**Needle-puncture robot: product brief**

**Who and why**
- Urologists puncture organs along a line that a navigation computer has planned, and their hands tire and drift.
- We want a small robot arm beside the patient table that aims the needle and pushes it in.
- We are a young company. Clinical partners need the first units soon, and we expect changes from unit to unit.

**Volume and cost**
- 5 a year.
- Middle price: cost matters, but less than early delivery.

**Performance**
- The arm reaches 350 mm out from the middle of its standing part.
- The needle advances at least 35 mm under power, with 20 N of thrust, in any pose.
- Its tip moves aside by no more than 2 mm under that thrust.
- A separate tool mount stays free beside the needle, carries 1 kg and turns 160° each way.
- Pressure in the needle's side line is read up to 0.4 bar.

**Fits with**
- Single-use 16 gauge × 180 mm needles with ISO 80369-7 Luer locks.
- A navigation computer with USB.
- 230 V mains through an IEC C14 inlet; 130 W.
- A hospital trolley whose top may be drilled.

**Size and mass**
- The standing part, with its controls, fits in 310 × 310 mm.
- 15 kg at most.

**Safety and hygiene**
- When stopped, or without mains, everything stays where it is.
- Staff can then move the arm off the patient by hand.
- Whatever touches the patient's fluid is used once; the rest works under a sterile drape.
- A cup of saline spilled on top does not reach the electronics.

**Service**
- Any motor can be changed on site with hand tools.

---

**Where the needle sits**

A needle is round, so aiming it takes three coordinates and two angles: five joints. The free tool mount asks for a sixth that turns only the tool. If I put the needle on that last joint, the mount is no longer free. So the needle module hangs on a bracket from the wrist housing, and the flange beside it stays bare.

The price is a lever. The needle's line passes the wrist centre at 77 mm, and up to 74 mm of that acts about the forearm's roll axis: 20 N × 0.074 m = 1.5 N m at worst.

I also consider straight slides. A beam that reaches 350 mm is longer than the 310 mm footprint when drawn back, and it still needs two tilting axes. The jointed arm folds. I take 180 mm for the upper arm, then 70 mm and 150 mm to the wrist: 400 mm from the shoulder, which itself stands 15 mm ahead of the vertical axis.

The arm could push the needle with its own joints, but then every gear's play and every motor's error lies in the stroke. With a feed of its own, the arm aims, sets its brakes and stands still.

**Torque, joint by joint**

My mass budget is 1.4 kg for the upper arm, 0.8 for the elbow, 0.6 for the forearm and 0.6 for wrist and needle tool. Stretched level with 1 kg at 500 mm, 40 mm ahead of the flange, the shoulder carries (0.126 + 0.168 + 0.198 + 0.252 + 0.5) kg m × 9.81 = 12.2 N m. The elbow carries about 5.7 N m.

A 57 mm stepper holds 1.2 N m. I count 0.7 of that when running and 0.8 through the gearing, so the shoulder needs 18.2:1, or 19:1 with a little reserve. One belt from a 20-tooth pulley would need a wheel of 380 teeth, 363 mm across. A gearmotor doesn't fit either: motor and encoder take 61 mm and the reducer 46 mm, while the turret drum leaves 91 mm. So I split it. The motor lies in the drum, a 3:1 belt rises in the thick shoulder cheek, and a 10:1 planetary reducer sits on the joint. Stalled at full current, the motor would press with 0.8 × 1.2 × 30 = 29 N m, and the reducer is rated for 24. So it runs at 0.8 of its current, which gives 23 N m stalled and 0.7 × 23 = 16 N m when running. The 3.2 N m brake on the reducer's input can still load it with 3.2 × 10 = 32 N m in a sudden stop, so its short-time rating has to be checked. With the reducer last, the belt sees only a tenth of the joint's torque.

The elbow has a 0.42 N m stepper with a 10:1 head and a 3:1 belt: 7.1 N m. Two 30 × 42 × 7 bearings on hollow hubs carry it. At the shoulder, the reducer's own bearing takes one side and a third such bearing the other.

Roll and bend can reverse their load in a puncture, so play there would show at the needle. Both get 30:1 strain wave heads. The roll motor runs at half current, because its full 0.15 N m could overload the 1.8 N m gearbox; it still gives 2.2 N m. The bend motor lies in the forearm's fork. A 42 mm frame would fill the forearm's 44 mm width, so I use a 35 mm one, for 1.7 N m. A 1 kg tool whose centre lies 40 mm ahead of the flange asks 9.81 N × 0.1 m = 1.0 N m of either joint, and the needle tool adds a few tenths.

The base turns on a bought slewing ring. Its belt runs round 210 teeth printed on the drum, against 20 on the motor: 10.5:1 without a gearbox, and 3.5 N m. A 0.5 N m brake on that motor holds 5.25 N m. I come back to this.

**Pushing a thin tube**

The 16 gauge needle is 1.65 mm outside and 1.19 inside, so I = 0.265 mm⁴. Clamped at its hub with the point held, it buckles at 20.2 × 193,000 × 0.265 / 180² = 32 N. With the point free to skid it bears only about 4 N. So the skin is nicked first, and the feed must not push far past 20 N.

A 20 mm stepper at 0.6 of its current drives a 5 × 2 ball screw: 0.7 × 0.8 × 0.012 N m × 3,142 per metre = 21 N, of which I allow 1 N for rail and wiper. A sliding screw that passes 0.35 would give 15 N even at full current. The ball screw, however, doesn't lock.

Motor and miniature ball guide stand on one milled aluminium frame, so the feed is lined up and run on the bench before it slides into its shell. The 61 mm rail less the 20.5 mm slider leaves 40 mm of stroke.

**Keeping the tip in line**

The bracket is printed nylon, and alone it is too soft. Its 20.5 mm tube, bored for a core, has an EI of about 9 N m². A bonded 16 × 1 stainless tube adds 257. Two dowels and two screws fix the saddle to a lug on the wrist; two straps go round both. The forearm's lower cheek is a 6 mm aluminium plate, because a nylon one would let the fork twist.

**Making five a year**

Moulds make no sense at five a year with changes expected. Housings and covers are powder-printed PA12, painted, which allows cable ways, pegs and curved walls in one piece. Printing doesn't hold bearing fits, so those seats get 0.5 mm of stock and are milled, all of a piece's in one set-up. Nylon also creeps under screws. At several clamps metal therefore takes the force or spreads it: shoes in the base motor's foot, steel sleeves in the upper arm, clamp plates under the screws of three gear motors and a bonded plate in the wrist. Hubs, the roll shaft and the bend wheel are turned or milled from 6061-T6; the bend axis has stainless stub shafts, and the large wheels of elbow and roll are printed nylon.

The box is 1.5 mm steel sheet, cut, folded and powder coated. Top and front are one sheet that laps over the chassis, with a raised dam at the rear and foam under the side panels. Four posts lead the arm's load from the 6 mm base plate to the floor.

Stretched over the side with its payload, the arm pulls with about 9.9 N m over the line of the feet, and box and turret resist with about 8.2. It would tip, so four M6 bolts through the feet hold it to the trolley.

**Stopping, wires and fluid**

Inside are a medical 24 V, 300 W supply, seven bought drivers and one motion board with USB. The stop button's two contacts each hold a relay; the two relays are in series and feed all the drivers. Brakes drop at once, and the motors die about 0.2 s later, so the arm doesn't sag between. A selector and a guarded button at the rear free one brake at a time.

The wires rise through the slewing ring, where they twist instead of winding up, and pass through the hollow hubs and the roll shaft's 12 mm bore. Plug pairs behind hatches in drum and elbow let the arm come apart there.

Needle, stopcock, side line, stopper and a closed diaphragm are used once. The diaphragm passes pressure to a 40 kPa sensor but no fluid. The drape closes on stopper and diaphragm with two rings.

Assembly runs from the box outward: electronics, lid, plate, ring, drum, shoulder, arm, elbow, forearm, wrist, needle tool. Each belt is tensioned before its cover goes on. The hubs of shoulder and elbow slide into their bearings with a retaining compound and have threads for jacking them out.

**Against the brief**

- Reach: met, 415 mm from the turret's axis, and still about 380 mm from the box's middle on the side away from the turret.
- Stroke: met, 40 mm. A deep organ lies further in, so the arm has to bring the needle part of the way.
- Thrust: missed in the worst pose. With the arm stretched and the needle lying flat across it, the base brake slips at 5.25 N m / 0.49 m, about 11 N. It takes the full 20 N only where a steeper needle or a shorter reach brings the lever down to 0.26 m. The brake must hold at least 20 N × 0.49 m / 10.5 = 0.93 N m, and the belt has to be recalculated for that. The feed itself has no margin: 21 N less 1 N of friction, and a needle that points up also has its carriage to lift, so its motor must get 0.65 of its current, for 23 N. Friction and carriage leave less than a tenth of that to spare, so the thrust has to be measured.
- Tip within 2 mm: missed in some poses by my estimates, and to be tested. I estimate 1.8 mm from bracket and forearm alone. Five arcminutes of play at the shoulder add 0.6 mm once thrust outweighs the arm's own weight, and the same play at the elbow adds about as much again. That is 3.0 mm before any belt stretches, so bracket, forearm and belt drives must be stiffened; how far has to be worked out, and it costs mass.
- Tool mount: met, 180° each way with 1 kg, as long as the tool's centre lies within 40 mm ahead of the flange and 30 mm of its axis (the flange motor gives 0.34 N m).
- Pressure to 0.4 bar: not surely met. The sensor's range ends at 40 kPa, which is just 0.4 bar, with nothing to spare for its own error or for liquid standing above it, so one with a wider range must be chosen.
- Footprint: met, about 270 × 275 mm over button and selector.
- Connections: met, with ISO 80369-7 locks between stopcock and needle, and a C14 inlet and a USB socket at the rear.
- Mass: estimated at 13.5 kg without the changes named here, to be weighed with them. Those in the arm also load the elbow, which has only 7.1 − 5.7 = 1.4 N m to spare, so its drive has to be recalculated. The 130 W is to be measured.
- Staying put: met for four joints, missed for three. Weight and thrust together ask at most about 22 N m of the shoulder, 12 of the elbow, 3 of roll and 2 of bend, and their brakes hold 32, 15, 4.5 and 3.6. The base can slip under thrust until it has the stronger brake named above. The flange has no brake, so an off-centre tool can turn it, and without power I estimate that 8 N push the needle back. Both motors must get brakes, which lengthen wrist and needle module and need larger plug pairs in drum and elbow, where every pin is taken, and the selector must free these too, or nobody can draw the needle back by hand.
- Moving the arm by hand: to be tested with mains on, as the gears resist the hand and only one brake opens at a time; missed in a blackout, as the brakes need current to open. A battery must feed the release button then.
- Single-use fluid path: met, as stopper and diaphragm are closed and all that the fluid wets is used once. Drape: to be tested; only its two rings are settled, and it has to follow the needle's 40 mm of stroke.
- Spill and motor changes: to be tested.
- Cost and early delivery: not costed, and no delivery times are in yet; suppliers have to be asked for both before release.

Two limits stay with the software: the needle can reach the box within the joints' ranges, so the software must block those poses before release, and the feed senses force only by its motor falling behind. Stalled, the stronger feed could press with 33 N and buckle the needle, so a load cell must stop it sooner.

The model that follows has none of these changes yet. Next:

1. Recalculate the base belt, and draw in the three brakes, battery, load cell and wider-range pressure sensor; release waits for them.
2. Work out the stiffer arm with its belts and elbow drive, and measure its tip; release waits for this too.
3. Turn up the feed once the load cell works, and measure its thrust; the drawings needn't wait.

design.py (build123d, millimetres) builds the pieces and their assembly, and ends with product, the parts list, where each made piece names the folder of its shop programs. Its other words: bodies: what moves as one, the first standing still; joins: how the copies of a body hold; joints: a tree, each at 0 in the pose drawn; couples: gears, screws, belts and cables; order: each copy with the way it comes from, and how far; show: about six seconds of the product at work; yearly: how many are made in a year; spec: the ratings, loads, sizes and flows of such a product; drives: what moves each axis; tools: tool points with their payload; harnesses: wires and cables with their ends, holds and runs, cut to length; tolerances: datums, sizes and fits that matter, by piece. Part 1 of 5:

FILE: design.py
"""Puncture robot: a printed six-axis arm on its control box, with a needle module strapped to the wrist."""

import functools
import math
from collections import namedtuple

from build123d import *


X, Y, Z = (1, 0, 0), (0, 1, 0), (0, 0, 1)
CUT, KEEP = Mode.SUBTRACT, Mode.INTERSECT
STANDING = (Align.CENTER, Align.CENTER, Align.MIN)
MIDDLE = [(0, 0)]


def polar(radius, angle, centre=(0, 0)):
    return (centre[0] + radius * math.cos(math.radians(angle)), centre[1] + radius * math.sin(math.radians(angle)))


def bolt_circle(d, count, first=45, centre=(0, 0)):
    return [polar(d / 2, first + 360 * k / count, centre) for k in range(count)]


def corners(width, height, centre=(0, 0)):
    return [(centre[0] + i * width / 2, centre[1] + j * height / 2) for i in (-1, 1) for j in (-1, 1)]


# ---- Axes. In each link x runs outward, y to the operator's side and z up.
shoulder_at = (15, 205)
upper_arm = 180
elbow_reach, elbow_offset = 70, 16
forearm = 150
wrist_reach = 60
elbow_at, roll_at, bend_at = (upper_arm, 0), (0, elbow_offset), (forearm, 0)
POSE = {"base": -15.5, "shoulder": 45.5, "elbow": 36, "roll": -10, "bend": 17, "flange": 12}  # from home: facing front, upright, straight
LIMITS = {"base": (-160, 160), "shoulder": (-100, 100), "elbow": (-70, 110), "roll": (-160, 160), "bend": (-110, 110), "flange": (-180, 180)}
overrun = 3  # degrees from a soft limit to its hard stop
feed_stroke, feed_lead, feed_force = 40, 2, 20  # all the stroke that the module has room for

# ---- Belt drives: pitch, teeth of both pulleys, belt length and width, and where the belt's edge lies on the axis
Belt = namedtuple("Belt", "pitch small large length width edge")
base_belt = Belt(2, 20, 210, 486, 6, 13.5)
shoulder_belt = Belt(3, 20, 60, 390, 9, 45.5)
elbow_belt = Belt(3, 24, 72, 351, 9, 45.5)
roll_belt = Belt(3, 16, 40, 171, 9, 29)
bend_belt = Belt(3, 18, 36, 255, 6, 35.5)
Tooth = namedtuple("Tooth", "cord groove depth back")
TOOTH = {2: Tooth(0.25, 0.6, 0.85, 0.7), 3: Tooth(0.38, 0.92, 1.25, 1.2)}  # round grooves for 2GT teeth of R0.56 x 0.75 and 3GT of R0.85 x 1.14


def tip_radius(belt, teeth):
    return teeth * belt.pitch / (2 * math.pi) - TOOTH[belt.pitch].cord


def centres(belt):
    """The distance between the shafts at which a stock belt is taut."""
    free = belt.length - (belt.small + belt.large) * belt.pitch / 2
    step = (belt.large - belt.small) * belt.pitch / math.pi
    return round((free + math.sqrt(free**2 - 2 * step**2)) / 4, 1)


# ---- Steppers: frame, length, pilot, shaft and gearhead (d, length), brake and encoder (d), face screws and their places
Motor = namedtuple("Motor", "frame length pilot shaft head brake encoder screw spots")
base_motor = Motor(42.3, 60, (22, 2), (5, 38), (0, 0), 0, 0, 3, corners(31, 31))  # NEMA 17
shoulder_motor = Motor(56.4, 56, (38.1, 1.6), (8, 20), (0, 0), 0, 36, 4, corners(47.14, 47.14))  # NEMA 23
elbow_motor = Motor(42.3, 38, (22, 2), (8, 16), (36, 26), 39, 24, 3, bolt_circle(28, 4))  # NEMA 17
roll_turn = 18  # sets the roll motor's screws clear of its belt and of the stop pin
roll_motor = Motor(42.3, 20, (22, 2), (8, 16), (36, 26), 39, 24, 3, bolt_circle(28, 4, roll_turn))  # NEMA 17
bend_motor = Motor(35, 20, (16, 1.5), (6, 12), (32, 21), 32, 22, 2.5, bolt_circle(26, 4, 0))  # NEMA 14
flange_motor = Motor(28, 30, (16, 1), (6, 14), (28, 22), 0, 22, 2.5, bolt_circle(23, 4))  # NEMA 11
feed_motor = Motor(20.3, 30, (15, 1.5), (5, 57), (0, 0), 0, 16, 2, corners(15.4, 15.4))  # NEMA 8
brake_length, encoder_length = 14, 5
FLAT_AT = {5: 2, 6: 2.5, 8: 3, 10: 4}  # from a shaft's axis to its flat
clamp_thick, clamp_rim, clamp_travel = 1, 3.6, 2  # steel plates that clamp the gear motors in their slots
elbow_web, roll_web, bend_web = 2.7, 2.7, 2  # nylon under these plates, thicker than the pilots are high
sensor_d, sensor_length, magnet_hole, magnet_length = 3, 16, 3.1, 2  # home sensors and their magnets
edge_break = 0.5
bond_gap, interference = 0.1, 0.01  # steel is bonded into printed seats, and pressed on turned ones
pilot_play = 0.04  # of a machined pilot in its seat
spigot_play = 0.4  # of a printed spigot beside a dowel
dowel_travel = 1  # of a second dowel in its slot, toward the first
slip = 0.03  # hubs and shafts slide into their bearings, with a retaining compound that lets go to a puller

# ---- Ball bearings: bore, outside, width
Bearing = namedtuple("Bearing", "bore outside width")
arm_bearing, roll_bearing, bend_bearing, flange_bearing = Bearing(30, 42, 7), Bearing(25, 37, 7), Bearing(17, 26, 5), Bearing(15, 21, 4)

# ---- Stop pins of shoulder and elbow: size, distance from the axis, and how far they reach into their grooves
StopPin = namedtuple("StopPin", "d length radius reach")
shoulder_stop, elbow_stop = StopPin(10, 20, 35, 5), StopPin(6, 16, 27, 4)

# ---- Control box
box_width, box_depth, box_top = 250, 260, 120
sheet, bend_radius = 1.5, 1.5
foot_height = 10
seal_thick, seal_squeezed, shim_d = 1.5, 1, 8  # foam between lid and side panels, squeezed down to the shims
panel_drop = 1.5  # play of the panels' lower flanges under the floor, for coat, folding and the unsqueezed seal
floor_top, lid_top, rear_wall = foot_height + sheet, box_top - sheet - seal_squeezed, box_depth / 2 - sheet
panel_under = foot_height - panel_drop - sheet
lid_under = lid_top - sheet
chassis_width, chassis_flange, panel_flange = 244, 18, 16
wall_width, wall_ears, window_corner = 246.2, (14, 112), 1
lid_skirt, lid_dam = 7.5, 7.5  # the lid's side edges are folded down for stiffness, and its rear edge up against spills
lid_rear, lid_side, front_bottom = box_depth / 2 + bend_radius + sheet, wall_width / 2, 13
CLINCH_HOLE = {3: 4.2, 4: 5.4, 6: 8.7}
vent_d, vent_pitch, vent_columns, vent_rows, vent_tops = 2, (5.4, 4.9), 32, 6, (102, 61)
panel_spots = corners(230, 240)
ledge_length, ledge_top, ledge_relief, ledge_spots = 216, 30, (2, 0.8), [(-100, 21.5), (100, 21.5)]  # floor flanges for the screws of panels and lid
ledge_face = box_width / 2 - sheet
post_spots, post_d, spacer_d = corners(188, 188), 12, 14
foot_spots = corners(196, 232)  # M6 bolts through the feet hold the box on its trolley
plate_size, plate_corner, plate_edge, plate_thick, plate_top = 230, 15, 0.8, 6, 136
post_height, spacer_height = lid_under - floor_top, plate_top - plate_thick - lid_top
post_tapped, post_drilled = 14, 17
turret_at, base_motor_at = (30, 10), (-79, 29)
trunk_hole, lead_hole, lead_hole_at, grommet_collar = 24, 12, (-84, 80), 8
stop_at, stop_depth, stop_hole = (70, 94), 30, 22.3  # IEC 60947-5-1 panel hole
release_at, selector_at, release_depth, release_d = (106, 86), (106, 58), 22, 16  # brake release and its axis selector in the rear wall
supply_size, supply_at, supply_screws = (130, 86, 43), (-55, 44), (96, 66)
terminals_at, terminals_height = 58, 8
driver_size, driver_screws, driver_sockets = (20.5, 86, 55), (-30, 30), (15, 41)
driver_spots = [(24 * k, -81) for k in range(-3, 4)]
board_size, board_at, board_holes, standoff = (104, 100, 1.6), (66, 77), corners(95, 86), 10
board_under = foot_height + standoff
board_window = (post_d + 3, (post_spots[3][0] - board_at[0], post_spots[3][1] - board_at[1]))  # passes a post
usb_at = (54, 24)
damper_size, damper_at, damper_holes = (34, 68, 1.6), (-102, -35), corners(25, 59)
fan_size, fan_depth, fan_at, fan_screws = 60, 15, (46, 79), 50
inlet_size, inlet_at, inlet_screws = (47, 28, 38), (-44, 86), (-19, 19)
earth_at, floor_bonds, lid_bond, panel_bond = (-12, 102), [(-112, -78), (104, -30)], (104, -35), (0, 85)
lug_thick, washer_thick = 0.8, 0.5
anchor_spots, anchor_top = [(-12, 8), (12, 8)], 62

# ---- Nets of the motion board's plugs, from pin 1
ENCODER_NETS = ["+5V_ARM", "GND", "ENC_A", "ENC_B"]
BRAKE_NETS = ["BRAKE_PLUS", *(f"BRAKE_{axis}" for axis in range(1, 6))]  # one feed, and a return for each axis
HOME_NETS = [net for k in range(1, 7) for net in (f"HOME{k}", "GND")]
SUPPLY_NETS, BUS_NETS, FAN_NETS = ["+24V", "GND"], ["VM", "GND", "DRV_A", "DRV_B"], ["+24V_AUX", "GND"]
BASE_NETS, ARM_NETS = ["VM_BASE", "GND", "VM_STEP", "STEP", "DIR", "ENA"], ENCODER_NETS + [BRAKE_NETS[axis] for axis in (0, 3, 4, 5, 0, 2)]
STOP_NETS, RELEASE_NETS = ["+24V_AUX", "STOP_A", "+24V_AUX", "STOP_B"], ["+24V_AUX", "BRAKE_PLUS", "PICKED", "FREE_LOW"]
SELECTOR_NETS, BASE_BRAKE_NETS = ["PICKED", *BRAKE_NETS[1:]], BRAKE_NETS[:2]
DAMPED = (2, 3)  # the damper board lies in the phases of shoulder and elbow


def phase_nets(axis, side="M"):
    """The first wire of a damped winding is switched: D on the driver's side, M on the motor's."""
    return [net for winding in "AB" for net in (f"{side}{axis}_{winding}1", f"M{axis}_{winding}2")]


# ---- Base and turret, heights from the plate's top
ring_d, ring_race, ring_bore, ring_height = 155, 126, 80, 12
ring_outer_spots, ring_inner_spots = bolt_circle(143, 4), bolt_circle(100, 6, 14)
ring_dowels, deck_dowel, base_dowel_d = bolt_circle(143, 2, 0), (-56, 0), 4
drum_d, drum_wall, drum_floor, drum_top, deck_top = 130, 3, 18, 104, 110
deck_under = drum_top - 2
base_stop_d, base_stop_radius, base_sensor_radius, base_sensor_angle, base_sensor_gap = 5, 30, 22, 60, 1.5
scale_ring, scale_under, scale_gap = (34, 22, 2), 7, 0.4  # the base encoder's magnetic ring
drum_window, drum_hatch = ((-26, 26), (42, 82)), 2.5  # at the back, over the arm's plugs
foot_deck, foot_lug, idler_at, idler_d = 25.5, 11.5, (20, -27), 10
foot_floor, foot_well, foot_travel, foot_shoe, foot_screws_at, foot_screws = 7, 24, 4, (33, 9, 10), -2.5, (19, 63)
base_brake, base_brake_face, base_brake_disc, base_brake_lead = (39, 14), 1.5, 28, (-16, 0)  # hangs under the foot
brake_window = [(base_motor_at[0] + side * foot_travel / 2, base_motor_at[1], base_brake[0] / 2 + 1) for side in (-1, 1)]  # in the plate
motor_lead_d, gland_grip, motor_tie_z = 2.6, 3, 48
motor_lead_at = (-3, -(base_motor.frame + motor_lead_d) / 2)
conduit_d, conduit_in, conduit_in_way = 12, Vector(62, -12, 74), Vector(0.55, -0.7, 0.45).normalized()
conduit_out, conduit_out_way = Vector(5, -60, 178), Vector(0.3, 0.2, 0.93).normalized()

# ---- Shoulder, across y
thin_cheek, thin_cheek_radius = (-50, -35), 31
thick_cheek, thick_cheek_radius, cheek_floor = (30, 56), 52, 36
brake_seat, shoulder_brake, shoulder_cap_d, shoulder_cap_end = 61, (71, 19), 78, 85
dome_d, dome_end = 45, -66
reducer_d, reducer_flange, reducer_end, reducer_output, reducer_face, reducer_shaft = 64, 86, -2, 40, -6, 10
reducer_circle = 31.5  # ISO 9409-1-31.5-4-M5
reducer_dowel = polar(reducer_circle / 2, 225)
reducer_web, limiter_d = 8, 8  # steel sleeves through the arm's web take the screws' force
shoulder_motor_at = (0, round(shoulder_at[1] - math.sqrt(centres(shoulder_belt) ** 2 - shoulder_at[0] ** 2), 1))
motor_plate_thick, motor_plate_hole, motor_plate_travel, motor_plate_top = 3, 38.4, 3, 143
belt_middle, cam_radius, cam_throw = 4, 7, 2  # the plate's screws and its tension cam stand between the belt's spans
cam_at = (belt_middle, motor_plate_top + cam_radius)
reducer_top, brake_circle, brake_bore = cheek_floor + 4, 62, 26
bell_rim, bell_lip, bell_foot, bell_room, bell_roof, bell_cut, bell_spigot = 88.6, 2.5, 4, 63, 56.2, -9, (23, 2)
bell_tapped, bell_drilled, bell_notch = 7, 9, 10
shoulder_sensor_radius, brake_socket_radius = 40, 32

# ---- Hollow hubs of shoulder and elbow, from the pilot's end
hub_bore, hub_length, hub_flange, hub_seat = 14, 11.5, (33.5, 2), 10
hub_spots, hub_dowels, hub_jacks = bolt_circle(22, 4), bolt_circle(22, 2, 0), bolt_circle(22, 2, 90)
hub_counterbore, hub_dowel_d = 6, 4
shoulder_hub_at, elbow_hub_at = -32.5, 28.5

# ---- Upper arm
arm_hub_radius, arm_sides, arm_tip_radius, arm_waist = 45, (-34, 29), 37, 35
flare_from, flare_slope = 95, 0.145
fork_gap, fork_radius, duct_floor = (-31, 31), 72, -42
belt_cheek, belt_cheek_radius, belt_floor, belt_parting = (31, 59), 41, 44, 47
elbow_motor_at, elbow_motor_face = (upper_arm - centres(elbow_belt), -3), 39
elbow_stop_angle, elbow_magnet_at = 160, (-32, -9)

# ---- Elbow, along x
elbow_half, elbow_back, elbow_rear, elbow_wall, elbow_front = 30, -48, -37, 22, 27
elbow_top, elbow_hatch = elbow_offset + elbow_half, ((-26, 10), (-13.5, 13.5))
roll_motor_at = (0, elbow_offset - centres(roll_belt))
roll_head_room = 18.3  # round the heads of the roll motor's screws
roll_lead_at, forearm_plug_at = polar(24, 90, roll_at), (-16, 0, 26)
nose_d, nose_disc, nose_face, lobe_radius = 71, 58, 69.5, 25.5
nose_dowels = bolt_circle(51, 2, 0, roll_at)
roll_bearings_at, roll_shaft_end, roll_bore, roll_flange = (42, 61), 40, 12, (38, 70, 76)
roll_shaft_steps = [x - roll_shaft_end for x in (roll_bearings_at[1] + roll_bearing.width, *roll_flange[1:])]
roll_circles = (18.5, 31)  # of the wheel and of the forearm
wheel_dowels, root_dowels = (bolt_circle(d, 2, 0) for d in roll_circles)
dowel_depth = 5
roll_collar, roll_tapped, roll_drilled, roll_stop_radius = 27.5, 8.5, 10.5, 23.2

# ---- Forearm: x, half width, bottom, top, lower and upper corner radius
forearm_rows = [(0.5, 27, -27, 27, 25, 25), (15, 26.6, -27.5, 29, 24, 24), (30, 25.5, -28, 35, 19, 21), (45, 23.5, -29, 42, 12, 17),
                (60, 22, -29, 45.5, 7, 13), (90, 21.3, -29, 46, 4, 9), (120, 21, -29, 46, 4, 6), (135, 21, -29, 46, 4, 5), (150, 21, -29, 46, 4, 4)]
window_from, window_half, lower_cheek_under, lower_boss_under = 35, 23, -29, -32
boss_d, boss_top, cap_top = 44.6, 49, 59
forearm_floor, forearm_parting, forearm_hatch = 34, 36.5, (46, 117)
bend_motor_at, bend_motor_face = (forearm - centres(bend_belt), 0), 30
stub_bore, stub_length, stub_flange, stub_at = 7, 9.5, (19.5, 1.5), 20
stub_spots, stub_dowels, stub_dowel_d = [polar(6, a) for a in (60, 120, 240, 300)], bolt_circle(12, 2, 0), 2
stub_pullers, stub_tapped = bolt_circle(14, 2, 90), 4
drive_plate, drive_plate_corner, drive_plate_at, drive_plate_under = (28, 20, 6), 4, 2, 16  # takes the bend torque into the wrist
bend_wheel_hub, bend_wheel_recess = (23, 0.9), 18
bend_wheel_steps = (stub_at + stub_length + stub_flange[1], bend_belt.edge - 0.7, bend_belt.edge + bend_belt.width + 0.3)
bend_stop_radius, bend_magnet_radius, loop_from = 17, 25, 99
cheek_dowels, cheek_edge, bush_d = [(24, -13), (24, 13)], 1.2, 10
waist_at, waist_width, waist_radius = 106, 18, 40  # the lower cheek clears the bracket while the wrist lies on its stop
bush_hole, brake_slot, bend_throat = bush_d + 0.2, bend_motor.brake + 1, bend_bearing.outside - 3

# ---- Wrist, along x
wrist_d, wrist_half, wrist_tail, wrist_rear, wrist_wall, wrist_front, wrist_face = 44, 22.5, -42, -28, 30, 36, 52
flange_d, flange_back, flange_face, flange_pilot, flange_circle = 30, 46, 55, 12, 20
flange_hub, flange_collar = (25, 31.3, 51), 16.8  # disc, from, to
flange_hub_steps = [x - flange_hub[1] for x in (wrist_front + 2 * flange_bearing.width, flange_back, flange_hub[2])]
flange_set_screw, flange_sensor_radius = 33.6, 18
flange_throat = flange_bearing.outside - 2  # housing and face ring bear on the outer rings only
tool_spots = bolt_circle(flange_circle, 3, 30)  # M2 in the hub
tail_lugs = ((wrist_rear - 6.5, wrist_rear), (14.5, 17.6), (3.7, 9.3))
wrist_grip_d, wrist_grip_at = 4.2, (0, -17.5)  # grips the sleeve of the wrist's wires
sleeve_d, wrist_outlet = 3, (Vector(8, -15.5, 0), Vector(22, -22, -11))  # the bore grips the sleeve of the tool's wires

# ---- Bracket, in the wrist's frame
saddle_from, saddle_to, saddle_sides, saddle_top, saddle_under = 25, 47, (-25, 30), 14, -25
saddle_lug, saddle_dowels, saddle_dowel_d = 8, [(26, 8.5), (26, -17.5)], 4  # the saddle is dowelled and screwed to a lug behind it
strap_spots, strap_width, strap_thick = (27, 45), 2.5, 0.8
knuckle_at, knuckle_d, knuckle_inlet = Vector(42, 39, -38.5), 22, 2
bracket_elbow_at, bracket_elbow_d, bracket_tube_d, neck_d, neck_bore = Vector(0, 100.5, -50.5), 30, 20.5, 17, 8
core_d, core_wall, core_length, core_gap = 16, 1, 73, 0.2  # steel tube that is bonded into the bracket
core_way = (bracket_elbow_at - knuckle_at).normalized()
core_at = knuckle_at - core_way * 4
needle_lean = (21.5, 11, -12)

# ---- Needle module, down z from the bracket's elbow: z, width, corner radius
module_rows = [(-38, 32, 6), (-58, 34.5, 8), (-84, 35.5, 9), (-112, 34.5, 9), (-138, 32, 8)]
module_top, module_end, module_wall, module_cap = module_rows[0][0], module_rows[-1][0], 2, 5
module_spots, module_seam = bolt_circle(34, 4, -45), -43  # a peg under the bracket's tube, and three screws
feed_motor_face, feed_shelf, shelf_corner, frame_blend = -74, 2, 2.5, 6
frame_back, frame_width, frame_end, spine = (-16, -13), 14, module_end + 0.5, (-18.5, 19)  # the feed's frame, and the shell's rib behind it
rail_size, rail_pitch, slider_size, slider_screws, slider_face = (4, 10, 61), 20, (5, 17, 20.5), 13, -6.5  # miniature guide, size 5 wide
rail_top, slider_at = -78.25, -88.75
carriage_radius, carriage_height, carriage_under, carriage_flange = 6.5, 18, -97, 2
nut_d, nut_length, nut_gap = 10, 14, 0.3  # ball nut, and the room in which it finds its place before the bond sets
stem_d, stem_nose, stem_bore, stem_length, stem_tapped, stem_drilled = 8, (7, 7), (5.3, 43), 50, 6, 8.5
stem_top, stem_lead = stem_nose[1] - 0.2, 0.3
stem_seat = stem_nose[0] + 0.03  # js6, pressed into the carriage's H7
stem_end, wiper_groove, wiper_at = carriage_under - stem_length, (11, 2), module_end - 4
luer_tip, luer_taper, luer_length, luer_wedged = 4, 0.06, 7.5, 6.5  # ISO 80369-7 Luer cone
luer_thread, luer_lugs, luer_neck, luer_collar = (7.8, 2.5), 4.4, 6.5, (9.5, 5.4)  # ISO 80369-7 Luer lock
luer_root = luer_tip + luer_taper * luer_length
fitting_tip, stopper_tip, stopcock_tip = -158.5, -168.5, -200
drape_ring_at, stopcock_at, side_port, hose_d = -158, -181, -14, 3
needle_hub_end, needle_d, needle_bore, needle_length = -225, 1.65, 1.19, 180  # ISO 9626, 16 gauge
pressure_at, pressure_height, pressure_tip = (8.5, -8.5), 14, 1.5 - luer_length  # from the cap's inner face
isolator_d, isolator_span, cuff_at = 11, (-12, -7.5), -6.4

# ---- Seats in the printed pieces. They are printed with stock, and all of a piece's are milled in one set-up
Seat = namedtuple("Seat", "d mouth floor")
Seats = namedtuple("Seats", "axis spot bores")
seat_stock = 0.5
elbow_bearings_at, bend_bearings_at = elbow_hub_at + hub_length - arm_bearing.width, stub_at + stub_length - bend_bearing.width
arm_seat, roll_seat, bend_seat, flange_seat = (bearing.outside + bond_gap for bearing in (arm_bearing, roll_bearing, bend_bearing, flange_bearing))
SEATS = {
    "Motor foot": Seats("z", (0, 0), [Seat(base_brake[0] + pilot_play, 0, base_brake_face), Seat(base_motor.pilot[0] + pilot_play, foot_deck - 5, foot_deck)]),
    "Shoulder": Seats("y", shoulder_at, [Seat(reducer_d + pilot_play, cheek_floor, thick_cheek[0]),
                                         Seat(arm_seat, thin_cheek[0], shoulder_hub_at - hub_length + arm_bearing.width)]),
    "Upper arm": Seats("y", elbow_at, [Seat(arm_seat, belt_floor, elbow_bearings_at), Seat(arm_seat, duct_floor, -elbow_bearings_at)]),
    "Elbow nose": Seats("x", roll_at, [Seat(roll_seat, roll_shaft_end, roll_bearings_at[0] + roll_bearing.width), Seat(roll_seat, nose_face, roll_bearings_at[1])]),
    "Forearm": Seats("z", bend_at, [Seat(bend_seat, forearm_floor, bend_bearings_at)]),
    "Lower cheek": Seats("z", bend_at, [Seat(bend_seat, lower_cheek_under, -bend_bearings_at)]),
    "Face ring": Seats("x", (0, 0), [Seat(flange_seat, wrist_front, wrist_front + 2 * flange_bearing.width)]),
}

# ---- Holes in the printed pieces that are reamed in a jig: the way their mouths face, size, mouth, depth and places
Reamed = namedtuple("Reamed", "way d mouth depth spots")
REAMED = {
    "Drum": [Reamed("+z", base_dowel_d, deck_under, 7.5, [deck_dowel])],
    "Shoulder": [Reamed("-z", base_dowel_d, deck_under, dowel_depth + 0.5, [deck_dowel])],
    "Elbow housing": [Reamed("+y", hub_dowel_d, elbow_hub_at, 8, hub_dowels), Reamed("+x", 3, elbow_front, dowel_depth + 0.5, nose_dowels)],
    "Elbow wheel": [Reamed("-y", hub_dowel_d, elbow_hub_at + hub_length + hub_flange[1], 14, hub_dowels)],
    "Elbow nose": [Reamed("-x", 3, elbow_front, dowel_depth + 0.5, nose_dowels[:1])],
    "Roll wheel": [Reamed("+x", 3, roll_shaft_end - elbow_reach, 10, wheel_dowels[:1])],
    "Forearm": [Reamed("-x", 3, roll_flange[2] - elbow_reach, dowel_depth + 0.5, root_dowels), Reamed("-z", 3, -window_half, dowel_depth + 0.5, cheek_dowels)],
    "Wrist housing": [Reamed("+x", saddle_dowel_d, saddle_from, saddle_lug + 1.5, saddle_dowels)],
    "Bracket": [Reamed("-x", saddle_dowel_d, saddle_from, saddle_lug + 0.5, saddle_dowels[:1])],
}
# The second dowel of these pairs stands in a milled slot that points at the first: it takes torque, and their distance is free
DowelSlot = namedtuple("DowelSlot", "spot depth angle")
DOWEL_SLOTS = {
    "Elbow nose": DowelSlot(nose_dowels[1], dowel_depth + 0.5, 0),
    "Roll wheel": DowelSlot(wheel_dowels[1], dowel_depth + 0.5, 0),
    "Bracket": DowelSlot(saddle_dowels[1], saddle_lug + 0.5, 90),
}

# ---- Cable ties, in their link's frame: the bundle's middle and way, the offset of the peg that it is tied to, and the peg's root
Tie = namedtuple("Tie", "at along offset root")
TIES = {
    "anchor": Tie((0, 0, anchor_top), Z, (0, 5.2, 0), (0, 7, anchor_top - 14)),
    "drum": Tie((0, 0, drum_floor + 7), Z, (-5.2, 0, 0), (-13, 0, drum_floor - 2)),
    "case": Tie((21, cheek_floor + 4.5, 120), Z, (3, 0, 0), (24, cheek_floor - 1, 113)),
    "hub": Tie((57, -21, 21), (0.98, -0.1, 0.15), (0, 4.9, 0), (50, -15, 32)),
    "arm": Tie((135, -43.2, 3), (0.99, -0.14, 0), (0, -1, 4.6), (128, -37, 7.7)),
    "elbow": Tie((0, -13, 4), (0, 0.8, 0.6), (-4.6, 0, 0), (-10, -23, 0)),
    "shaft": Tie((14, 0, elbow_offset), X, (0, 4.3, 0), (elbow_wall + 1, 7.5, elbow_offset)),
    "root": Tie((39.5, -11, 0), (0.7, -0.7, 0), (0, 0, -4.3), (32.5, -4, -9)),
    "cheek": Tie((loop_from, 0, -15.5), Z, (-3.9, 0, 0), (loop_from - 6, 0, -window_half + 2.2)),
}
peg_d = 4

# ---- Frames of the links
WORLD = Location()
BASE = Pos(*turret_at, plate_top)
FOOT = Pos(*base_motor_at, plate_top)
HOME = BASE * Rot(0, 0, -90)
TURRET = HOME * Rot(0, 0, POSE["base"])
ARM = TURRET * Pos(shoulder_at[0], 0, shoulder_at[1]) * Rot(0, POSE["shoulder"] - 90, 0)
ELBOW = ARM * Pos(upper_arm, 0, 0) * Rot(0, POSE["elbow"], 0)
FOREARM = ELBOW * Pos(elbow_reach, 0, elbow_offset) * Rot(POSE["roll"], 0, 0)
WRIST = FOREARM * Pos(forearm, 0, 0) * Rot(0, 0, POSE["bend"])
FLANGE = WRIST * Rot(POSE["flange"], 0, 0)
ON_BRACKET = Pos(bracket_elbow_at) * Rot(*needle_lean)
MODULE = WRIST * ON_BRACKET

# ---- Screws: body, frame, head, size, the way the head faces, its seat, places; for heat-set inserts their piece and top
Screws = namedtuple("Screws", "body frame head d length way seat spots host top", defaults=(None, None))
CAP, BUTTON, LOW = "Screw", "Button screw", "Low screw"
HEADS = {CAP: {2: (3.8, 2, 1.5), 2.5: (4.5, 2.5, 2), 3: (5.5, 3, 2.5), 4: (7, 4, 3), 5: (8.5, 5, 4)},  # ISO 4762
         BUTTON: {3: (5.7, 1.65, 2), 4: (7.6, 2.2, 2.5), 5: (9.5, 2.75, 3)},  # ISO 7380
         LOW: {2.5: (4, 1, 1.3)}}
CLEARANCE = {2: 2.4, 2.5: 2.9, 3: 3.4, 4: 4.5, 5: 5.5}
INSERT_LENGTH = {2: 3, 2.5: 4, 3: 5, 4: 6}


def around(centre, spots):
    return [(centre[0] + u, centre[1] + v) for u, v in spots]


SCREWS = {
    "posts": Screws("frame", WORLD, BUTTON, 5, 12, "-z", foot_height, post_spots),
    "supply": Screws("frame", WORLD, BUTTON, 3, 6, "-z", foot_height, corners(*supply_screws, supply_at)),
    "drivers": Screws("frame", WORLD, BUTTON, 3, 6, "-z", foot_height, [(x, y + v) for x, y in driver_spots for v in driver_screws]),
    "anchor": Screws("frame", Pos(*turret_at, 0), BUTTON, 3, 6, "-z", foot_height, anchor_spots, "Cable anchor-1", floor_top),
    "board": Screws("frame", WORLD, BUTTON, 3, 6, "+z", board_under + board_size[2], around(board_at, board_holes)),
    "damper": Screws("frame", WORLD, BUTTON, 3, 6, "+z", board_under + damper_size[2], around(damper_at, damper_holes)),
    "fan": Screws("frame", WORLD, BUTTON, 4, 10, "+y", box_depth / 2, corners(fan_screws, fan_screws, fan_at)),
    "inlet": Screws("frame", WORLD, BUTTON, 3, 8, "+y", box_depth / 2 + 3, around(inlet_at, [(0, v) for v in inlet_screws])),
    "panel tops": Screws("frame", WORLD, BUTTON, 4, 8, "+z", box_top, panel_spots),
    "front": Screws("frame", WORLD, BUTTON, 4, 6, "-y", -box_depth / 2, ledge_spots),
    "stop panel": Screws("frame", WORLD, BUTTON, 4, 6, "+x", box_width / 2, ledge_spots),
    "side panel": Screws("frame", WORLD, BUTTON, 4, 6, "-x", -box_width / 2, ledge_spots),
    "plate": Screws("frame", WORLD, BUTTON, 5, 30, "+z", plate_top, post_spots),
    "outer race": Screws("frame", BASE, CAP, 5, 12, "+z", 6, ring_outer_spots),
    "foot": Screws("frame", FOOT, CAP, 4, 16, "+z", foot_shoe[2], corners(*foot_screws, (foot_screws_at, 0))),
    "base brake": Screws("frame", FOOT, CAP, 2.5, 20, "-z", base_brake_face - base_brake[1], bolt_circle(33, 3, 0), "Motor foot-1", base_brake_face),
    "base motor": Screws("frame", FOOT, CAP, 3, 6, "-z", foot_deck - 2, base_motor.spots),
    "idler": Screws("frame", FOOT, CAP, 3, 14, "+z", 21, [idler_at], "Motor foot-1", 12),
    "inner race": Screws("turret", TURRET, CAP, 5, 14, "+z", drum_floor, ring_inner_spots),
    "deck": Screws("turret", TURRET, CAP, 4, 10, "+z", deck_top - 4, [polar(58, a) for a in (-128, -70, -8, 25, 141)], "Drum-1", deck_under),
    "drum hatch": Screws("turret", TURRET, BUTTON, 3, 6, "-x", -drum_d / 2 - 1.5, [(0, 36.5), (0, 86)], "Drum-1", 0.1 - drum_d / 2),
    "shoulder motor": Screws("turret", TURRET, CAP, 4, 8, "+y", cheek_floor + motor_plate_thick, around(shoulder_motor_at, shoulder_motor.spots)),
    "motor plate": Screws("turret", TURRET, CAP, 4, 8, "+y", cheek_floor + motor_plate_thick, corners(14, 18, (belt_middle, 127)), "Shoulder-1", cheek_floor),
    "tension cam": Screws("turret", TURRET, CAP, 4, 8, "+y", cheek_floor + motor_plate_thick, [cam_at], "Shoulder-1", cheek_floor),
    "reducer": Screws("turret", TURRET, CAP, 4, 10, "+y", reducer_top, bolt_circle(79, 8, 22.5, shoulder_at)[4:], "Shoulder-1", cheek_floor),
    "bell": Screws("turret", TURRET, CAP, 4, 14, "+y", reducer_top + bell_foot, bolt_circle(79, 8, 22.5, shoulder_at)[:4], "Shoulder-1", cheek_floor),
    "cheek cover": Screws("turret", TURRET, BUTTON, 3, 8, "+y", thick_cheek[1] + 3,
                          [polar(48.2, a, shoulder_at) for a in (-15, 85, 180)] + [(-25.3, 118), (31.3, 118)], "Shoulder-1", thick_cheek[1]),
    "brake": Screws("turret", TURRET, BUTTON, 3, 25, "+y", brake_seat + shoulder_brake[1], bolt_circle(brake_circle, 3, 0, shoulder_at)),
    "shoulder cap": Screws("turret", TURRET, CAP, 3, 25, "+y", shoulder_cap_end - 3.2, bolt_circle(brake_circle, 3, 90, shoulder_at)),
    "dome": Screws("turret", TURRET, BUTTON, 3, 8, "-y", thin_cheek[0] - 3, [polar(26, a, shoulder_at) for a in (105, 195, 300)], "Shoulder-1", thin_cheek[0]),
    "reducer output": Screws("upper arm", ARM, CAP, 5, 16, "-y", reducer_face - reducer_web, bolt_circle(reducer_circle, 4, 0)),
    "shoulder hub": Screws("upper arm", ARM, CAP, 3, 16, "-y", shoulder_hub_at - hub_seat, hub_spots, "Upper arm-1", shoulder_hub_at),
    "elbow motor": Screws("upper arm", ARM, BUTTON, 3, 8, "+y", elbow_motor_face + elbow_web + clamp_thick, around(elbow_motor_at, elbow_motor.spots)),
    "belt cover": Screws("upper arm", ARM, CAP, 3, 14, "+y", belt_cheek[1] - 3.2, [(139, 9), (139, -4)], "Upper arm-1", belt_parting),
    "belt cover rim": Screws("upper arm", ARM, BUTTON, 3, 16, "+y", belt_cheek[1], [(99, -3), (108, -29), (141, -17)], "Upper arm-1", belt_parting),
    "elbow cap": Screws("upper arm", ARM, CAP, 2, 5, "+y", belt_cheek[1] + 2.5, bolt_circle(34, 3, 80, elbow_at), "Belt cover-1", belt_cheek[1] + 0.5),
    "duct root": Screws("upper arm", ARM, BUTTON, 3, 6, "-y", arm_sides[0] - 2, [(51, -23), (51, 24)], "Upper arm-1", arm_sides[0]),
    "duct tip": Screws("upper arm", ARM, CAP, 3, 8, "-y", -51.5, [polar(26, a, elbow_at) for a in (-50, 50)], "Upper arm-1", -48),
    "belt hub": Screws("elbow", ELBOW, CAP, 3, 30, "+y", elbow_hub_at + 24, hub_spots, "Elbow housing-1", elbow_hub_at),
    "cable hub": Screws("elbow", ELBOW, CAP, 3, 16, "-y", -elbow_hub_at - hub_seat, hub_spots, "Elbow housing-1", -elbow_hub_at),
    "roll motor": Screws("elbow", ELBOW, BUTTON, 3, 8, "+x", elbow_wall + roll_web + clamp_thick, around(roll_motor_at, roll_motor.spots)),
    "nose": Screws("elbow", ELBOW, CAP, 3, 40, "+x", elbow_front + 35, bolt_circle(61, 4, 45, roll_at), "Elbow housing-1", elbow_front),
    "roll cover": Screws("elbow", ELBOW, CAP, 2.5, 10, "+x", elbow_front + 6, [polar(21.8, a, roll_motor_at) for a in (-40, 220)], "Elbow housing-1", elbow_front),
    "elbow cover": Screws("elbow", ELBOW, CAP, 2.5, 6, "-x", elbow_rear - 2, [(-22, 38), (22, 38), (0, -52.6)], "Elbow housing-1", elbow_rear),
    "elbow hatch": Screws("elbow", ELBOW, CAP, 2, 5, "+z", elbow_top + 1, [(-31, 0), (15, 0)], "Elbow housing-1", elbow_top),
    "roll wheel": Screws("forearm", FOREARM, CAP, 3, 16, "-x", roll_shaft_end - elbow_reach - 9, bolt_circle(roll_circles[0], 4)),
    "forearm": Screws("forearm", FOREARM, CAP, 3, 12, "+x", 12.5, bolt_circle(roll_circles[1], 4)),
    "bend motor": Screws("forearm", FOREARM, CAP, 2.5, 6, "+z", bend_motor_face + bend_web + clamp_thick, around(bend_motor_at, bend_motor.spots)),
    "lower cheek": Screws("forearm", FOREARM, CAP, 3, 8, "-z", lower_cheek_under + 3, corners(14, 14, (23, 0)), "Forearm-1", -window_half),
    "forearm cover": Screws("forearm", FOREARM, CAP, 2.5, 10, "+z", forearm_parting + 6, [(84, 0), (110, 0)], "Forearm-1", forearm_parting),
    "top cap": Screws("forearm", FOREARM, CAP, 2.5, 6, "+z", boss_top + 2, [(124, -8), (124, 8)], "Forearm-1", boss_top),
    "bottom cap": Screws("forearm", FOREARM, CAP, 2, 10, "-z", lower_boss_under - 1.8, bolt_circle(32, 3, 25, bend_at)),
    "upper stub": Screws("wrist", WRIST, CAP, 2, 20, "+z", stub_at + 16.5, stub_spots),
    "lower stub": Screws("wrist", WRIST, CAP, 2, 14, "-z", -stub_at - stub_length - stub_flange[1], stub_spots, "Wrist housing-1", -stub_at),
    "flange motor": Screws("wrist", WRIST, CAP, 2.5, 6, "+x", wrist_wall + 2.5, flange_motor.spots),
    "face ring": Screws("wrist", WRIST, CAP, 2, 16, "+x", wrist_front + 13, corners(33, 18), "Wrist housing-1", wrist_front),
    "tail left": Screws("wrist", WRIST, CAP, 2, 5, "-y", -19.5, [(-31.3, 6.5)], "Wrist housing-1", -tail_lugs[1][1]),
    "tail right": Screws("wrist", WRIST, CAP, 2, 5, "+y", 19.5, [(-31.3, 6.5)], "Wrist housing-1", tail_lugs[1][1]),
    "flange": Screws("flange", FLANGE, CAP, 2.5, 6, "+x", flange_face - 2.5, bolt_circle(flange_circle, 3, 90)),
    "saddle": Screws("wrist", WRIST, CAP, 3, 12, "-x", saddle_from - saddle_lug, [(26, 0.5), (26, -9.5)], "Bracket-1", saddle_from),
    "feed motor": Screws("wrist", MODULE, CAP, 2, 5, "-z", feed_motor_face - feed_shelf, feed_motor.spots),
    "rail": Screws("wrist", MODULE, LOW, 2.5, 5, "-x", frame_back[0] + 1.2, [(0, slider_at - k * rail_pitch) for k in range(3)]),
    "feed frame": Screws("wrist", MODULE, LOW, 2.5, 5, "-x", spine[0], [(0, -81), (0, -99), (0, -119)]),
    "carriage": Screws("needle", MODULE, LOW, 2.5, 5, "+x", slider_face + carriage_flange, [(side * slider_screws / 2, slider_at) for side in (-1, 1)]),
    "module": Screws("wrist", MODULE, CAP, 2, 6, "+z", module_top + 3, module_spots[1:], "Module shell-1", module_top),
    "module cap": Screws("wrist", MODULE, CAP, 2, 6, "-z", module_end - 3, [(7, 12.7), (-7, -12.7)], "Module shell-1", module_end),
}


# ---- Features that many pieces share

def plane(axis, height):
    """The sketch plane across an axis: its coordinates are (y, z), (x, z) or (x, y)."""
    return {"x": Plane.YZ.offset(height), "y": Plane.XZ.offset(-height), "z": Plane.XY.offset(height)}[axis]


def unit(way):
    return Vector({"x": X, "y": Y, "z": Z}[way[-1]]) * (-1 if way[0] == "-" else 1)


def facing(way, height, spot=(0, 0), turn=0):
    """A place at that height on an axis, with its z along the way."""
    flat = plane(way[-1], height)
    return Plane(flat.from_local_coords(spot), x_dir=flat.x_dir, z_dir=unit(way)).location * Rot(0, 0, turn)


def rod(axis, d, start, end, spots=MIDDLE, mode=Mode.ADD):
    with Locations(*[facing(axis, min(start, end), spot) for spot in spots]):
        Cylinder(d / 2, abs(end - start), align=STANDING, mode=mode)


def bore(axis, d, start, end, spots=MIDDLE):
    rod(axis, d, start, end, spots, CUT)


def strut(d, start, end, mode=Mode.ADD):
    """A round bar from point to point."""
    line = Vector(end) - Vector(start)
    with Locations(Plane(start, z_dir=line).location):
        Cylinder(d / 2, line.length, align=STANDING, mode=mode)


def block(xs, ys, zs, mode=Mode.ADD):
    with Locations(tuple(sum(span) / 2 for span in (xs, ys, zs))):
        Box(*(abs(b - a) for a, b in (xs, ys, zs)), mode=mode)


def turned(axis, profile, spot=(0, 0), mode=Mode.ADD):
    """Revolves (diameter, height) corners about an axis; a third number rounds that corner."""
    with BuildSketch(Plane.XZ) as section:
        Polygon(*[(p[0] / 2, p[1]) for p in profile], align=None)
        for d, height, radius in (p for p in profile if len(p) == 3):
            fillet(section.vertices().sort_by_distance((d / 2, height))[0], radius)
    place = facing(axis, 0, spot)
    revolve(place * section.sketch, Axis(place.position, unit(axis)), mode=mode)


def seat(axis, d, mouth, floor, spot=(0, 0)):
    """A bore with a lead-in chamfer."""
    lead = math.copysign(0.5, floor - mouth)
    turned(axis, [(0, mouth), (d + 1, mouth), (d, mouth + lead), (d, floor), (0, floor)], spot, CUT)


def bearing_seats(piece):
    axis, spot, bores = SEATS[piece]
    for d, mouth, floor in bores:
        seat(axis, d, mouth, floor, spot)


def reamed_holes(piece):
    for side, d, mouth, depth, spots in REAMED[piece]:
        out = int(side[0] + "1")
        bore(side[1], d, mouth, mouth - out * depth, spots)
        if slot := DOWEL_SLOTS.get(piece):
            slots(side[1], d, mouth, mouth - out * slot.depth, [slot.spot], dowel_travel, slot.angle)


def tangents(circles):
    """The straights of a line led anticlockwise round circles (u, v, r); a negative r is passed on its other side."""
    lines = []
    for a, b in zip(circles, circles[1:] + circles[:1]):
        side = math.degrees(math.atan2(b[1] - a[1], b[0] - a[0]) - math.acos((a[2] - b[2]) / math.dist(a[:2], b[:2])))
        lines.append((polar(a[2], side, a), polar(b[2], side, b)))
    return lines


def outline(*circles):
    """The face inside that line."""
    lines, edges = tangents(circles), []
    for (start, end), (onward, _) in zip(lines, lines[1:] + lines[:1]):
        edges.append(Edge.make_line(start, end))
        if math.dist(end, onward) > 1e-6:
            edges.append(Edge.make_tangent_arc(end, Vector(end) - Vector(start), onward))
    return Face(Wire(edges))


def oblong(us, vs, low, high=None):
    """A rectangle with round corners; the upper two may have a radius of their own."""
    high = high or low
    return outline((us[0] + low, vs[0] + low, low), (us[1] - low, vs[0] + low, low), (us[1] - high, vs[1] - high, high), (us[0] + high, vs[1] - high, high))


def square(size, radius, centre=(0, 0)):
    return oblong(*((c - size / 2, c + size / 2) for c in centre), radius)


def pad(axis, face, start, end, mode=Mode.ADD, rims=(0, 0)):
    """Extrudes a face along an axis, and rounds its rims at start and end."""
    with BuildPart(mode=Mode.PRIVATE) as slab:
        extrude(plane(axis, start) * face, amount=end - start, dir=unit(axis))
        for radius, index in zip(rims, (0, -1)):
            if radius:
                fillet(slab.faces().sort_by(Axis((0, 0, 0), unit(axis)))[index].edges(), radius)
    add(slab.part, mode=mode)


def slots(axis, d, start, end, spots, travel, angle=0):
    with BuildSketch(plane(axis, min(start, end))) as openings:
        with Locations(*spots):
            SlotCenterToCenter(travel, d, rotation=angle)
    extrude(openings.sketch, amount=abs(end - start), dir=unit(axis), mode=CUT)


def screw_holes(name, sunk=0, travel=0, angle=0):
    """Clearance holes of a set of screws, with counterbores so deep; slotted by travel where they tension a belt."""
    screws = SCREWS[name]
    axis, out = screws.way[1], int(screws.way[0] + "1")
    for d, depth in ((CLEARANCE[screws.d], -screws.length), (HEADS[screws.head][screws.d][0] + 0.5, sunk)):
        if depth and travel:
            slots(axis, d, screws.seat, screws.seat + out * depth, screws.spots, travel, angle)
        elif depth:
            bore(axis, d, screws.seat, screws.seat + out * depth, screws.spots)


def insert_holes(*names):
    """Holes of heat-set inserts, deep enough for the screws' tips."""
    for screws in (SCREWS[name] for name in names):
        out = int(screws.way[0] + "1")
        depth = max(INSERT_LENGTH[screws.d], screws.length - abs(screws.seat - screws.top)) + 1
        bore(screws.way[1], screws.d + 1, screws.top + out * 1.5, screws.top - out * depth, screws.spots)


def stop_groove(axis, joint, radius, middle, pin, start, end):
    """The arc in which a joint's stop pin runs."""
    half, width = (LIMITS[joint][1] - LIMITS[joint][0]) / 2 + overrun, pin + 0.8
    half -= math.degrees((width - pin) / 2 / radius)
    with BuildSketch(plane(axis, start)) as groove:
        SlotArc(Edge.make_three_point_arc(*(polar(radius, middle + k * half) for k in (-1, 0, 1))), width)
    extrude(groove.sketch, amount=end - start, dir=unit(axis), mode=CUT)


def tie_peg(name):
    at, along, offset, root = (Vector(v) for v in TIES[name])
    near, far = sorted((at + offset + along.normalized() * reach for reach in (-4, 4)), key=lambda end: (end - root).length)
    strut(peg_d, near, far)
    strut(peg_d, root, near)
    with Locations(near):
        Sphere(peg_d / 2 + 0.1)


def toothed(belt, teeth):
    """The section of a timing pulley: round grooves that run into round tips."""
    radius, tooth, step = tip_radius(belt, teeth), TOOTH[belt.pitch], 360 / teeth
    middle, cosine = radius - tooth.depth + tooth.groove, math.cos(math.pi / teeth)
    tip = (middle**2 + radius**2 - 2 * middle * radius * cosine - tooth.groove**2) / (2 * (tooth.groove + radius - middle * cosine))

    def flank(angle, side):
        return (Vector(polar(middle, angle)) * tip + Vector(polar(radius - tip, angle + side * step / 2)) * tooth.groove) / (tip + tooth.groove)

    edges = []
    for angle in (k * step for k in range(teeth)):
        edges.append(Edge.make_three_point_arc(flank(angle, -1), polar(radius - tooth.depth, angle), flank(angle, 1)))
        edges.append(Edge.make_three_point_arc(flank(angle, 1), polar(radius, angle + step / 2), flank(angle + step, -1)))
    return Face(Wire(edges))


def motor_section(motor, play=0, centre=(0, 0)):
    """A stepper's square with its cut corners."""
    half, short = motor.frame / 2 + play, 0.39 * motor.frame + 0.4 * play
    points = [(half, -short), (half, short), (short, half), (-short, half), (-half, short), (-half, -short), (-short, -half), (short, -half)]
    return Face(Wire.make_polygon(around(centre, points)))


# ---- Control box

standoff_spots = SCREWS["board"].spots + SCREWS["damper"].spots
front_spots, rear_spots = panel_spots[::2], panel_spots[1::2]


def vent_spots():
    """Two fields of staggered holes in the front wall, as (x, z)."""
    return [((k - (count - 1) / 2) * vent_pitch[0], top - row * vent_pitch[1])
            for top in vent_tops for row in range(vent_rows) for count in [vent_columns - 1 + row % 2] for k in range(count)]

def floor_holes():
    """Diameters and places (x, y)"""
    small = SCREWS["supply"].spots + SCREWS["drivers"].spots + around(turret_at, anchor_spots)
    return [(CLEARANCE[3], small), (CLEARANCE[5], post_spots), (CLINCH_HOLE[3], standoff_spots), (4, [earth_at, *floor_bonds]),
            (CLINCH_HOLE[6], foot_spots)]


def rear_holes():
    """Diameters and places (x, z)"""
    grille = [fan_at] + [spot for ring in (1, 2, 3) for spot in bolt_circle(16 * ring, 6 * ring, 0, fan_at)]
    return [(5.5, grille), (CLEARANCE[4], SCREWS["fan"].spots), (CLINCH_HOLE[3], SCREWS["inlet"].spots), (release_d + 0.2, [release_at, selector_at])]


def rear_windows():
    """Middle, width and height of the openings for the mains inlet and the USB plug"""
    return [(inlet_at, inlet_size[0] + 0.6, inlet_size[1] + 0.6), (usb_at, 14, 9)]


def make_chassis():
    """Floor and rear wall, with a ledge at the front and at each side"""
    half, outer = box_depth / 2, bend_radius + sheet
    with BuildPart() as chassis:
        with BuildSketch(Plane.YZ):
            add(oblong((-rear_wall, half), (foot_height, lid_under), outer))
            add(oblong((sheet - rear_wall, rear_wall), (floor_top, lid_under - sheet), bend_radius), mode=CUT)
        extrude(amount=chassis_width / 2, both=True)
        block((-half, half), (-half, half - chassis_flange), (ledge_top, box_top), CUT)
        block((-wall_width / 2, wall_width / 2), (rear_wall, half), wall_ears)
        # side ledges, between their reliefs
        notch = ledge_length / 2 + ledge_relief[0]
        for side in (-1, 1):
            block((side * (ledge_face - outer - ledge_relief[1]), side * box_width), (-notch, notch), (foot_height, floor_top), CUT)
        with BuildSketch(Plane.XZ):
            add(oblong((-ledge_face, ledge_face), (foot_height, box_top), outer))
            add(oblong((sheet - ledge_face, ledge_face - sheet), (floor_top, lid_top), bend_radius), mode=CUT)
            Rectangle(box_width, 2 * ledge_top, mode=KEEP)
        extrude(amount=ledge_length / 2, both=True)
        bore("x", CLINCH_HOLE[4], -ledge_face, ledge_face, ledge_spots)
        bore("y", CLINCH_HOLE[4], -half, 0, ledge_spots)
        for d, spots in floor_holes():
            bore("z", d, foot_height, floor_top, spots)
        bore("z", CLINCH_HOLE[4], lid_under - sheet, lid_under, rear_spots)
        for d, spots in rear_holes():
            bore("y", d, rear_wall, half, spots)
        with BuildSketch(plane("y", rear_wall)):
            for spot, width, height in rear_windows():
                with Locations(spot):
                    RectangleRounded(width, height, window_corner)
        extrude(amount=sheet, dir=Y, mode=CUT)
    return chassis.part


def make_stop_panel():
    with BuildPart() as panel:
        add(make_side_panel())
        pad("x", outline(*stop_opening()), box_width / 2 - sheet, box_width / 2, CUT)
    return panel.part


def stop_opening():
    """The 22 mm hole with its notch against turning."""
    y, z = stop_at
    rise = math.sqrt((stop_hole / 2 + 0.6) ** 2 - 2.2**2)
    return [(y, z, stop_hole / 2), (y + 2.2, z + rise, -0.5), (y + 1.2, z + 12.7, 0.5), (y - 1.2, z + 12.7, 0.5), (y - 2.2, z + rise, -0.5)]


def make_side_panel():
    half = box_width / 2
    with BuildPart() as panel:
        with BuildSketch(Plane.XZ):
            add(oblong((0, half), (panel_under, box_top), bend_radius + sheet))
            add(oblong((sheet, half - sheet), (panel_under + sheet, box_top - sheet), bend_radius), mode=CUT)
            Rectangle(2 * (half - panel_flange), 4 * box_top, mode=CUT)
        extrude(amount=box_depth / 2, both=True)
        bore("z", CLEARANCE[4], box_top - sheet, box_top, panel_spots)
        bore("x", CLEARANCE[4], half - sheet, half, ledge_spots)
        bore("x", 4, half - sheet, half, [panel_bond])
    return panel.part


def lid_holes():
    return [(CLEARANCE[5], post_spots), (trunk_hole, [turret_at]), (lead_hole, [lead_hole_at]), (4, [lid_bond]), (CLINCH_HOLE[4], front_spots), (CLEARANCE[4], rear_spots)]


def make_box_lid():
    """Top and front in one sheet. It laps over the chassis at both ends, so no seam lies open to a spill."""
    half, outer, notch = box_depth / 2, bend_radius + sheet, ledge_length / 2 + ledge_relief[0]
    with BuildPart() as lid:
        # front and top, then the dam that keeps spills off the rear wall's sockets
        with BuildSketch(Plane.YZ):
            add(oblong((-half, half), (0, lid_top), outer))
            add(oblong((-rear_wall, rear_wall), (sheet, lid_under), bend_radius), mode=CUT)
            with Locations((0, front_bottom)):
                Rectangle(box_depth, box_top, align=(Align.MAX, Align.MIN), mode=KEEP)
        with BuildSketch(Plane.YZ):
            add(oblong((-half, lid_rear), (lid_under, 2 * box_top), outer))
            add(oblong((-rear_wall, lid_rear - sheet), (lid_top, 2 * lid_top), bend_radius), mode=CUT)
            Rectangle(box_depth, lid_under + lid_dam, align=Align.MIN, mode=KEEP)
        extrude(amount=chassis_width / 2, both=True)
        block((-lid_side, lid_side), (-half, -rear_wall), (front_bottom, wall_ears[1] + sheet))
        # skirts, between their reliefs
        for side in (-1, 1):
            block((side * (lid_side - outer - ledge_relief[1]), side * box_width), (-notch, notch), (lid_under, lid_top), CUT)
        with BuildSketch(Plane.XZ):
            add(oblong((-lid_side, lid_side), (0, lid_top), outer))
            add(oblong((sheet - lid_side, lid_side - sheet), (sheet, lid_under), bend_radius), mode=CUT)
            Rectangle(box_width, 2 * (lid_top - lid_skirt), mode=CUT)
        extrude(amount=ledge_length / 2, both=True)
        for d, spots in lid_holes():
            bore("z", d, lid_under, lid_top, spots)
        bore("y", CLEARANCE[4], -half, -rear_wall, ledge_spots)
        bore("y", vent_d, -half, -rear_wall, vent_spots())
    return lid.part


seal_span = ((box_width / 2 - panel_flange, chassis_width / 2), (bend_radius + sheet - box_depth / 2, box_depth / 2))


def make_panel_seal():
    """Closed-cell EPDM, stuck on the lid under a side panel's flange"""
    with BuildPart() as seal:
        pad("z", oblong(*seal_span, 1), 0, seal_thick)
        bore("z", shim_d, 0, seal_thick, panel_spots[2:])
    return seal.part


def make_post():
    """Leads the arm's weight down to the floor beside the feet"""
    with BuildPart() as post:
        Cylinder(post_d / 2, post_height, align=STANDING)
        chamfer(post.edges().filter_by(GeomType.CIRCLE), edge_break)
        for end, inward in ((0, 1), (post_height, -1)):
            bore("z", 5, end, end + inward * post_tapped)
            bore("z", 4.2, end, end + inward * post_drilled)
    return post.part


def make_spacer():
    with BuildPart() as spacer:
        Cylinder(spacer_d / 2, spacer_height, align=STANDING)
        chamfer(spacer.edges().filter_by(GeomType.CIRCLE), edge_break)
        Hole(CLEARANCE[5] / 2)
    return spacer.part


base_stop_at = polar(base_stop_radius, 90, turret_at)
base_magnet_at = polar(base_sensor_radius, base_sensor_angle - 90, turret_at)
plate_threads = [(5, around(turret_at, ring_outer_spots)), (4, around(base_motor_at, SCREWS["foot"].spots)), (lead_hole, [lead_hole_at])]
ring_hole_at, ring_slot_at = around(turret_at, ring_dowels)
plate_dowels = [(base_stop_d, [base_stop_at]), (base_dowel_d, [ring_hole_at])]


def make_base_plate():
    with BuildPart() as plate:
        with BuildSketch():
            RectangleRounded(plate_size, plate_size, plate_corner)
        extrude(amount=-plate_thick)
        chamfer(plate.faces().sort_by(Axis.Z)[-1].edges(), plate_edge)
        for d, spots in lid_holes()[:2] + plate_threads + plate_dowels:
            bore("z", d, -plate_thick, 0, spots)
        slots("z", base_dowel_d, -plate_thick, 0, [ring_slot_at], dowel_travel)  # under the slewing ring
        bore("z", magnet_hole, -magnet_length, 0, [base_magnet_at])
        pad("z", outline(*brake_window), -plate_thick, 0, CUT)
    return plate.part


def make_cable_anchor():
    """Holds the harness on the base axis, far enough down for it to twist"""
    with BuildPart() as anchor:
        pad("z", oblong((-17, 17), (3.4, 13), 3), floor_top, floor_top + 8)
        pad("y", outline((-9, floor_top + 4, 0), (9, floor_top + 4, 0), (0, anchor_top - 12, 3)), 4, 11)
        tie_peg("anchor")
        insert_holes("anchor")
    return anchor.part


# ---- Base and turret

def shoe_outline(play=0):
    length, width, _ = foot_shoe
    return oblong(*((-size / 2 - play, size / 2 + play) for size in (length, width)), 2)


shoe_spots = [(foot_screws_at, side * foot_screws[1] / 2) for side in (-1, 1)]
shoe_slots = [(side * foot_screws[0] / 2, 0) for side in (-1, 1)]


def make_foot_shoe():
    """Bonded into a lug of the motor's foot, so that the screws clamp metal only and the belt stays taut"""
    with BuildPart() as shoe:
        pad("z", shoe_outline(), 0, foot_shoe[2])
        slots("z", CLEARANCE[4], 0, foot_shoe[2], shoe_slots, foot_travel)
    return shoe.part


def make_motor_foot():
    with BuildPart() as foot:
        for side in (-1, 1):
            pad("z", oblong((-23.5, 24), sorted((side * 21, side * 38)), 2), 0, foot_lug, rims=(0, 1))
            pad("y", oblong((-23, 11), (1, foot_deck), 0.5, 3), *sorted((side * 20, side * 26)))
        pad("z", oblong((-21, 22), (-21, 21), 2), foot_deck - 5, foot_deck)
        rod("z", 7, foot_lug - 2, SCREWS["idler"].top, [idler_at])
        slots("y", 2, -38, -37.4, [(-12, 4.5)], 7)  # recess in the front lug
        # floor for the brake, ways for its lead and for the motor's screws, and pockets of the shoes
        block((-23.5, 24), (-24, 24), (0, foot_floor))
        bore("z", foot_well, 0, foot_floor)
        slots("z", 4, 0, foot_floor, [polar(4, 180, base_brake_lead)], 8)
        for spot in shoe_spots:
            pad("z", Pos(*spot) * shoe_outline(bond_gap), 0, foot_shoe[2], CUT)
        bearing_seats("Motor foot")
        screw_holes("base motor", foot_deck)
        screw_holes("foot", 2, travel=foot_travel)
        insert_holes("idler", "base brake")
    return foot.part


def make_drum():
    inside, bead = drum_d - 2 * drum_wall, base_belt.edge + base_belt.width + 1
    sensor = [polar(base_sensor_radius, base_sensor_angle)]
    lug = base_stop_radius * math.sin(math.radians(180 - LIMITS["base"][1] - overrun)) - base_stop_d / 2
    with BuildPart() as drum:
        turned("z", [(0, ring_height), (drum_d - 2, ring_height), (drum_d - 2, bead), (drum_d + 6, bead), (drum_d + 6, bead + 3, 2),
                     (drum_d, bead + 6, 3), (drum_d, drum_top - 0.5), (drum_d - 1, drum_top), (0, drum_top)])
        seat("z", inside, drum_top, drum_floor)
        for x, y in SCREWS["deck"].spots:  # bosses on ribs
            rod("z", 12, deck_under - 12, deck_under, [(x, y)])
            rod("z", 6, drum_floor, deck_under - 12, [(x * 1.06, y * 1.06)])
        strut(conduit_d + 5, conduit_in - conduit_in_way * 14, conduit_in + conduit_in_way * 12)
        turned("z", [(drum_d, 50), (drum_d + 40, 50), (drum_d + 40, 95), (drum_d, 95)], mode=CUT)
        strut(conduit_d, conduit_in - conduit_in_way * 15, conduit_in + conduit_in_way * 25, CUT)
        # the hatch's window and bosses, and the lid's dowel
        pad("x", oblong(*drum_window, 6), -drum_d, -inside / 2 + 10, CUT)
        rod("x", 8, 1 - drum_d / 2, 7.5 - drum_d / 2, SCREWS["drum hatch"].spots)
        pad("z", outline((*deck_dowel, 5), (-inside / 2 - 1, 5, 0), (-inside / 2 - 1, -5, 0)), deck_under - 13, deck_under)
        reamed_holes("Drum")
        # spigot in the slewing ring, seat of the encoder's ring, stop lug, sensor boss, cable way and tie peg
        spigot = ring_bore - bond_gap
        turned("z", [(spigot - 6, 6), (spigot - 1.6, 6), (spigot, 6.8), (spigot, ring_height), (spigot - 6, ring_height)])
        rod("z", scale_ring[0], scale_under + scale_ring[2], ring_height)
        rod("z", scale_ring[1] - bond_gap, scale_under, ring_height)
        block((base_stop_radius - 5, base_stop_radius + 5), (-lug, lug), (3, ring_height))
        rod("z", 7, base_sensor_gap, ring_height, sensor)
        bore("z", sensor_d + 0.2, 0, drum_floor, sensor)
        bore("z", 8, drum_floor - 3, drum_floor, sensor)
        bore("z", 18, scale_under, drum_floor)
        tie_peg("drum")
        screw_holes("inner race")
        insert_holes("deck", "drum hatch")
        with BuildSketch(plane("z", ring_height)):
            add(toothed(base_belt, base_belt.large))
            Circle(drum_d / 2 - 2, mode=CUT)
        extrude(amount=bead - ring_height)
    return drum.part


def make_drum_hatch():
    (left, right), (low, high) = drum_window
    with BuildPart() as hatch:
        pad("x", oblong((left - 4, right + 4), (low - 11, high + 9.5), 8), -drum_d, 0)
        turned("z", [(drum_d, 0), (drum_d + 2 * drum_hatch, 0), (drum_d + 2 * drum_hatch, drum_top), (drum_d, drum_top)], mode=KEEP)
        screw_holes("drum hatch", 2)
    return hatch.part


def thick_cheek_outline(bottom):
    return outline((-28, bottom, 0), (31, bottom, 0), (*shoulder_at, thick_cheek_radius))
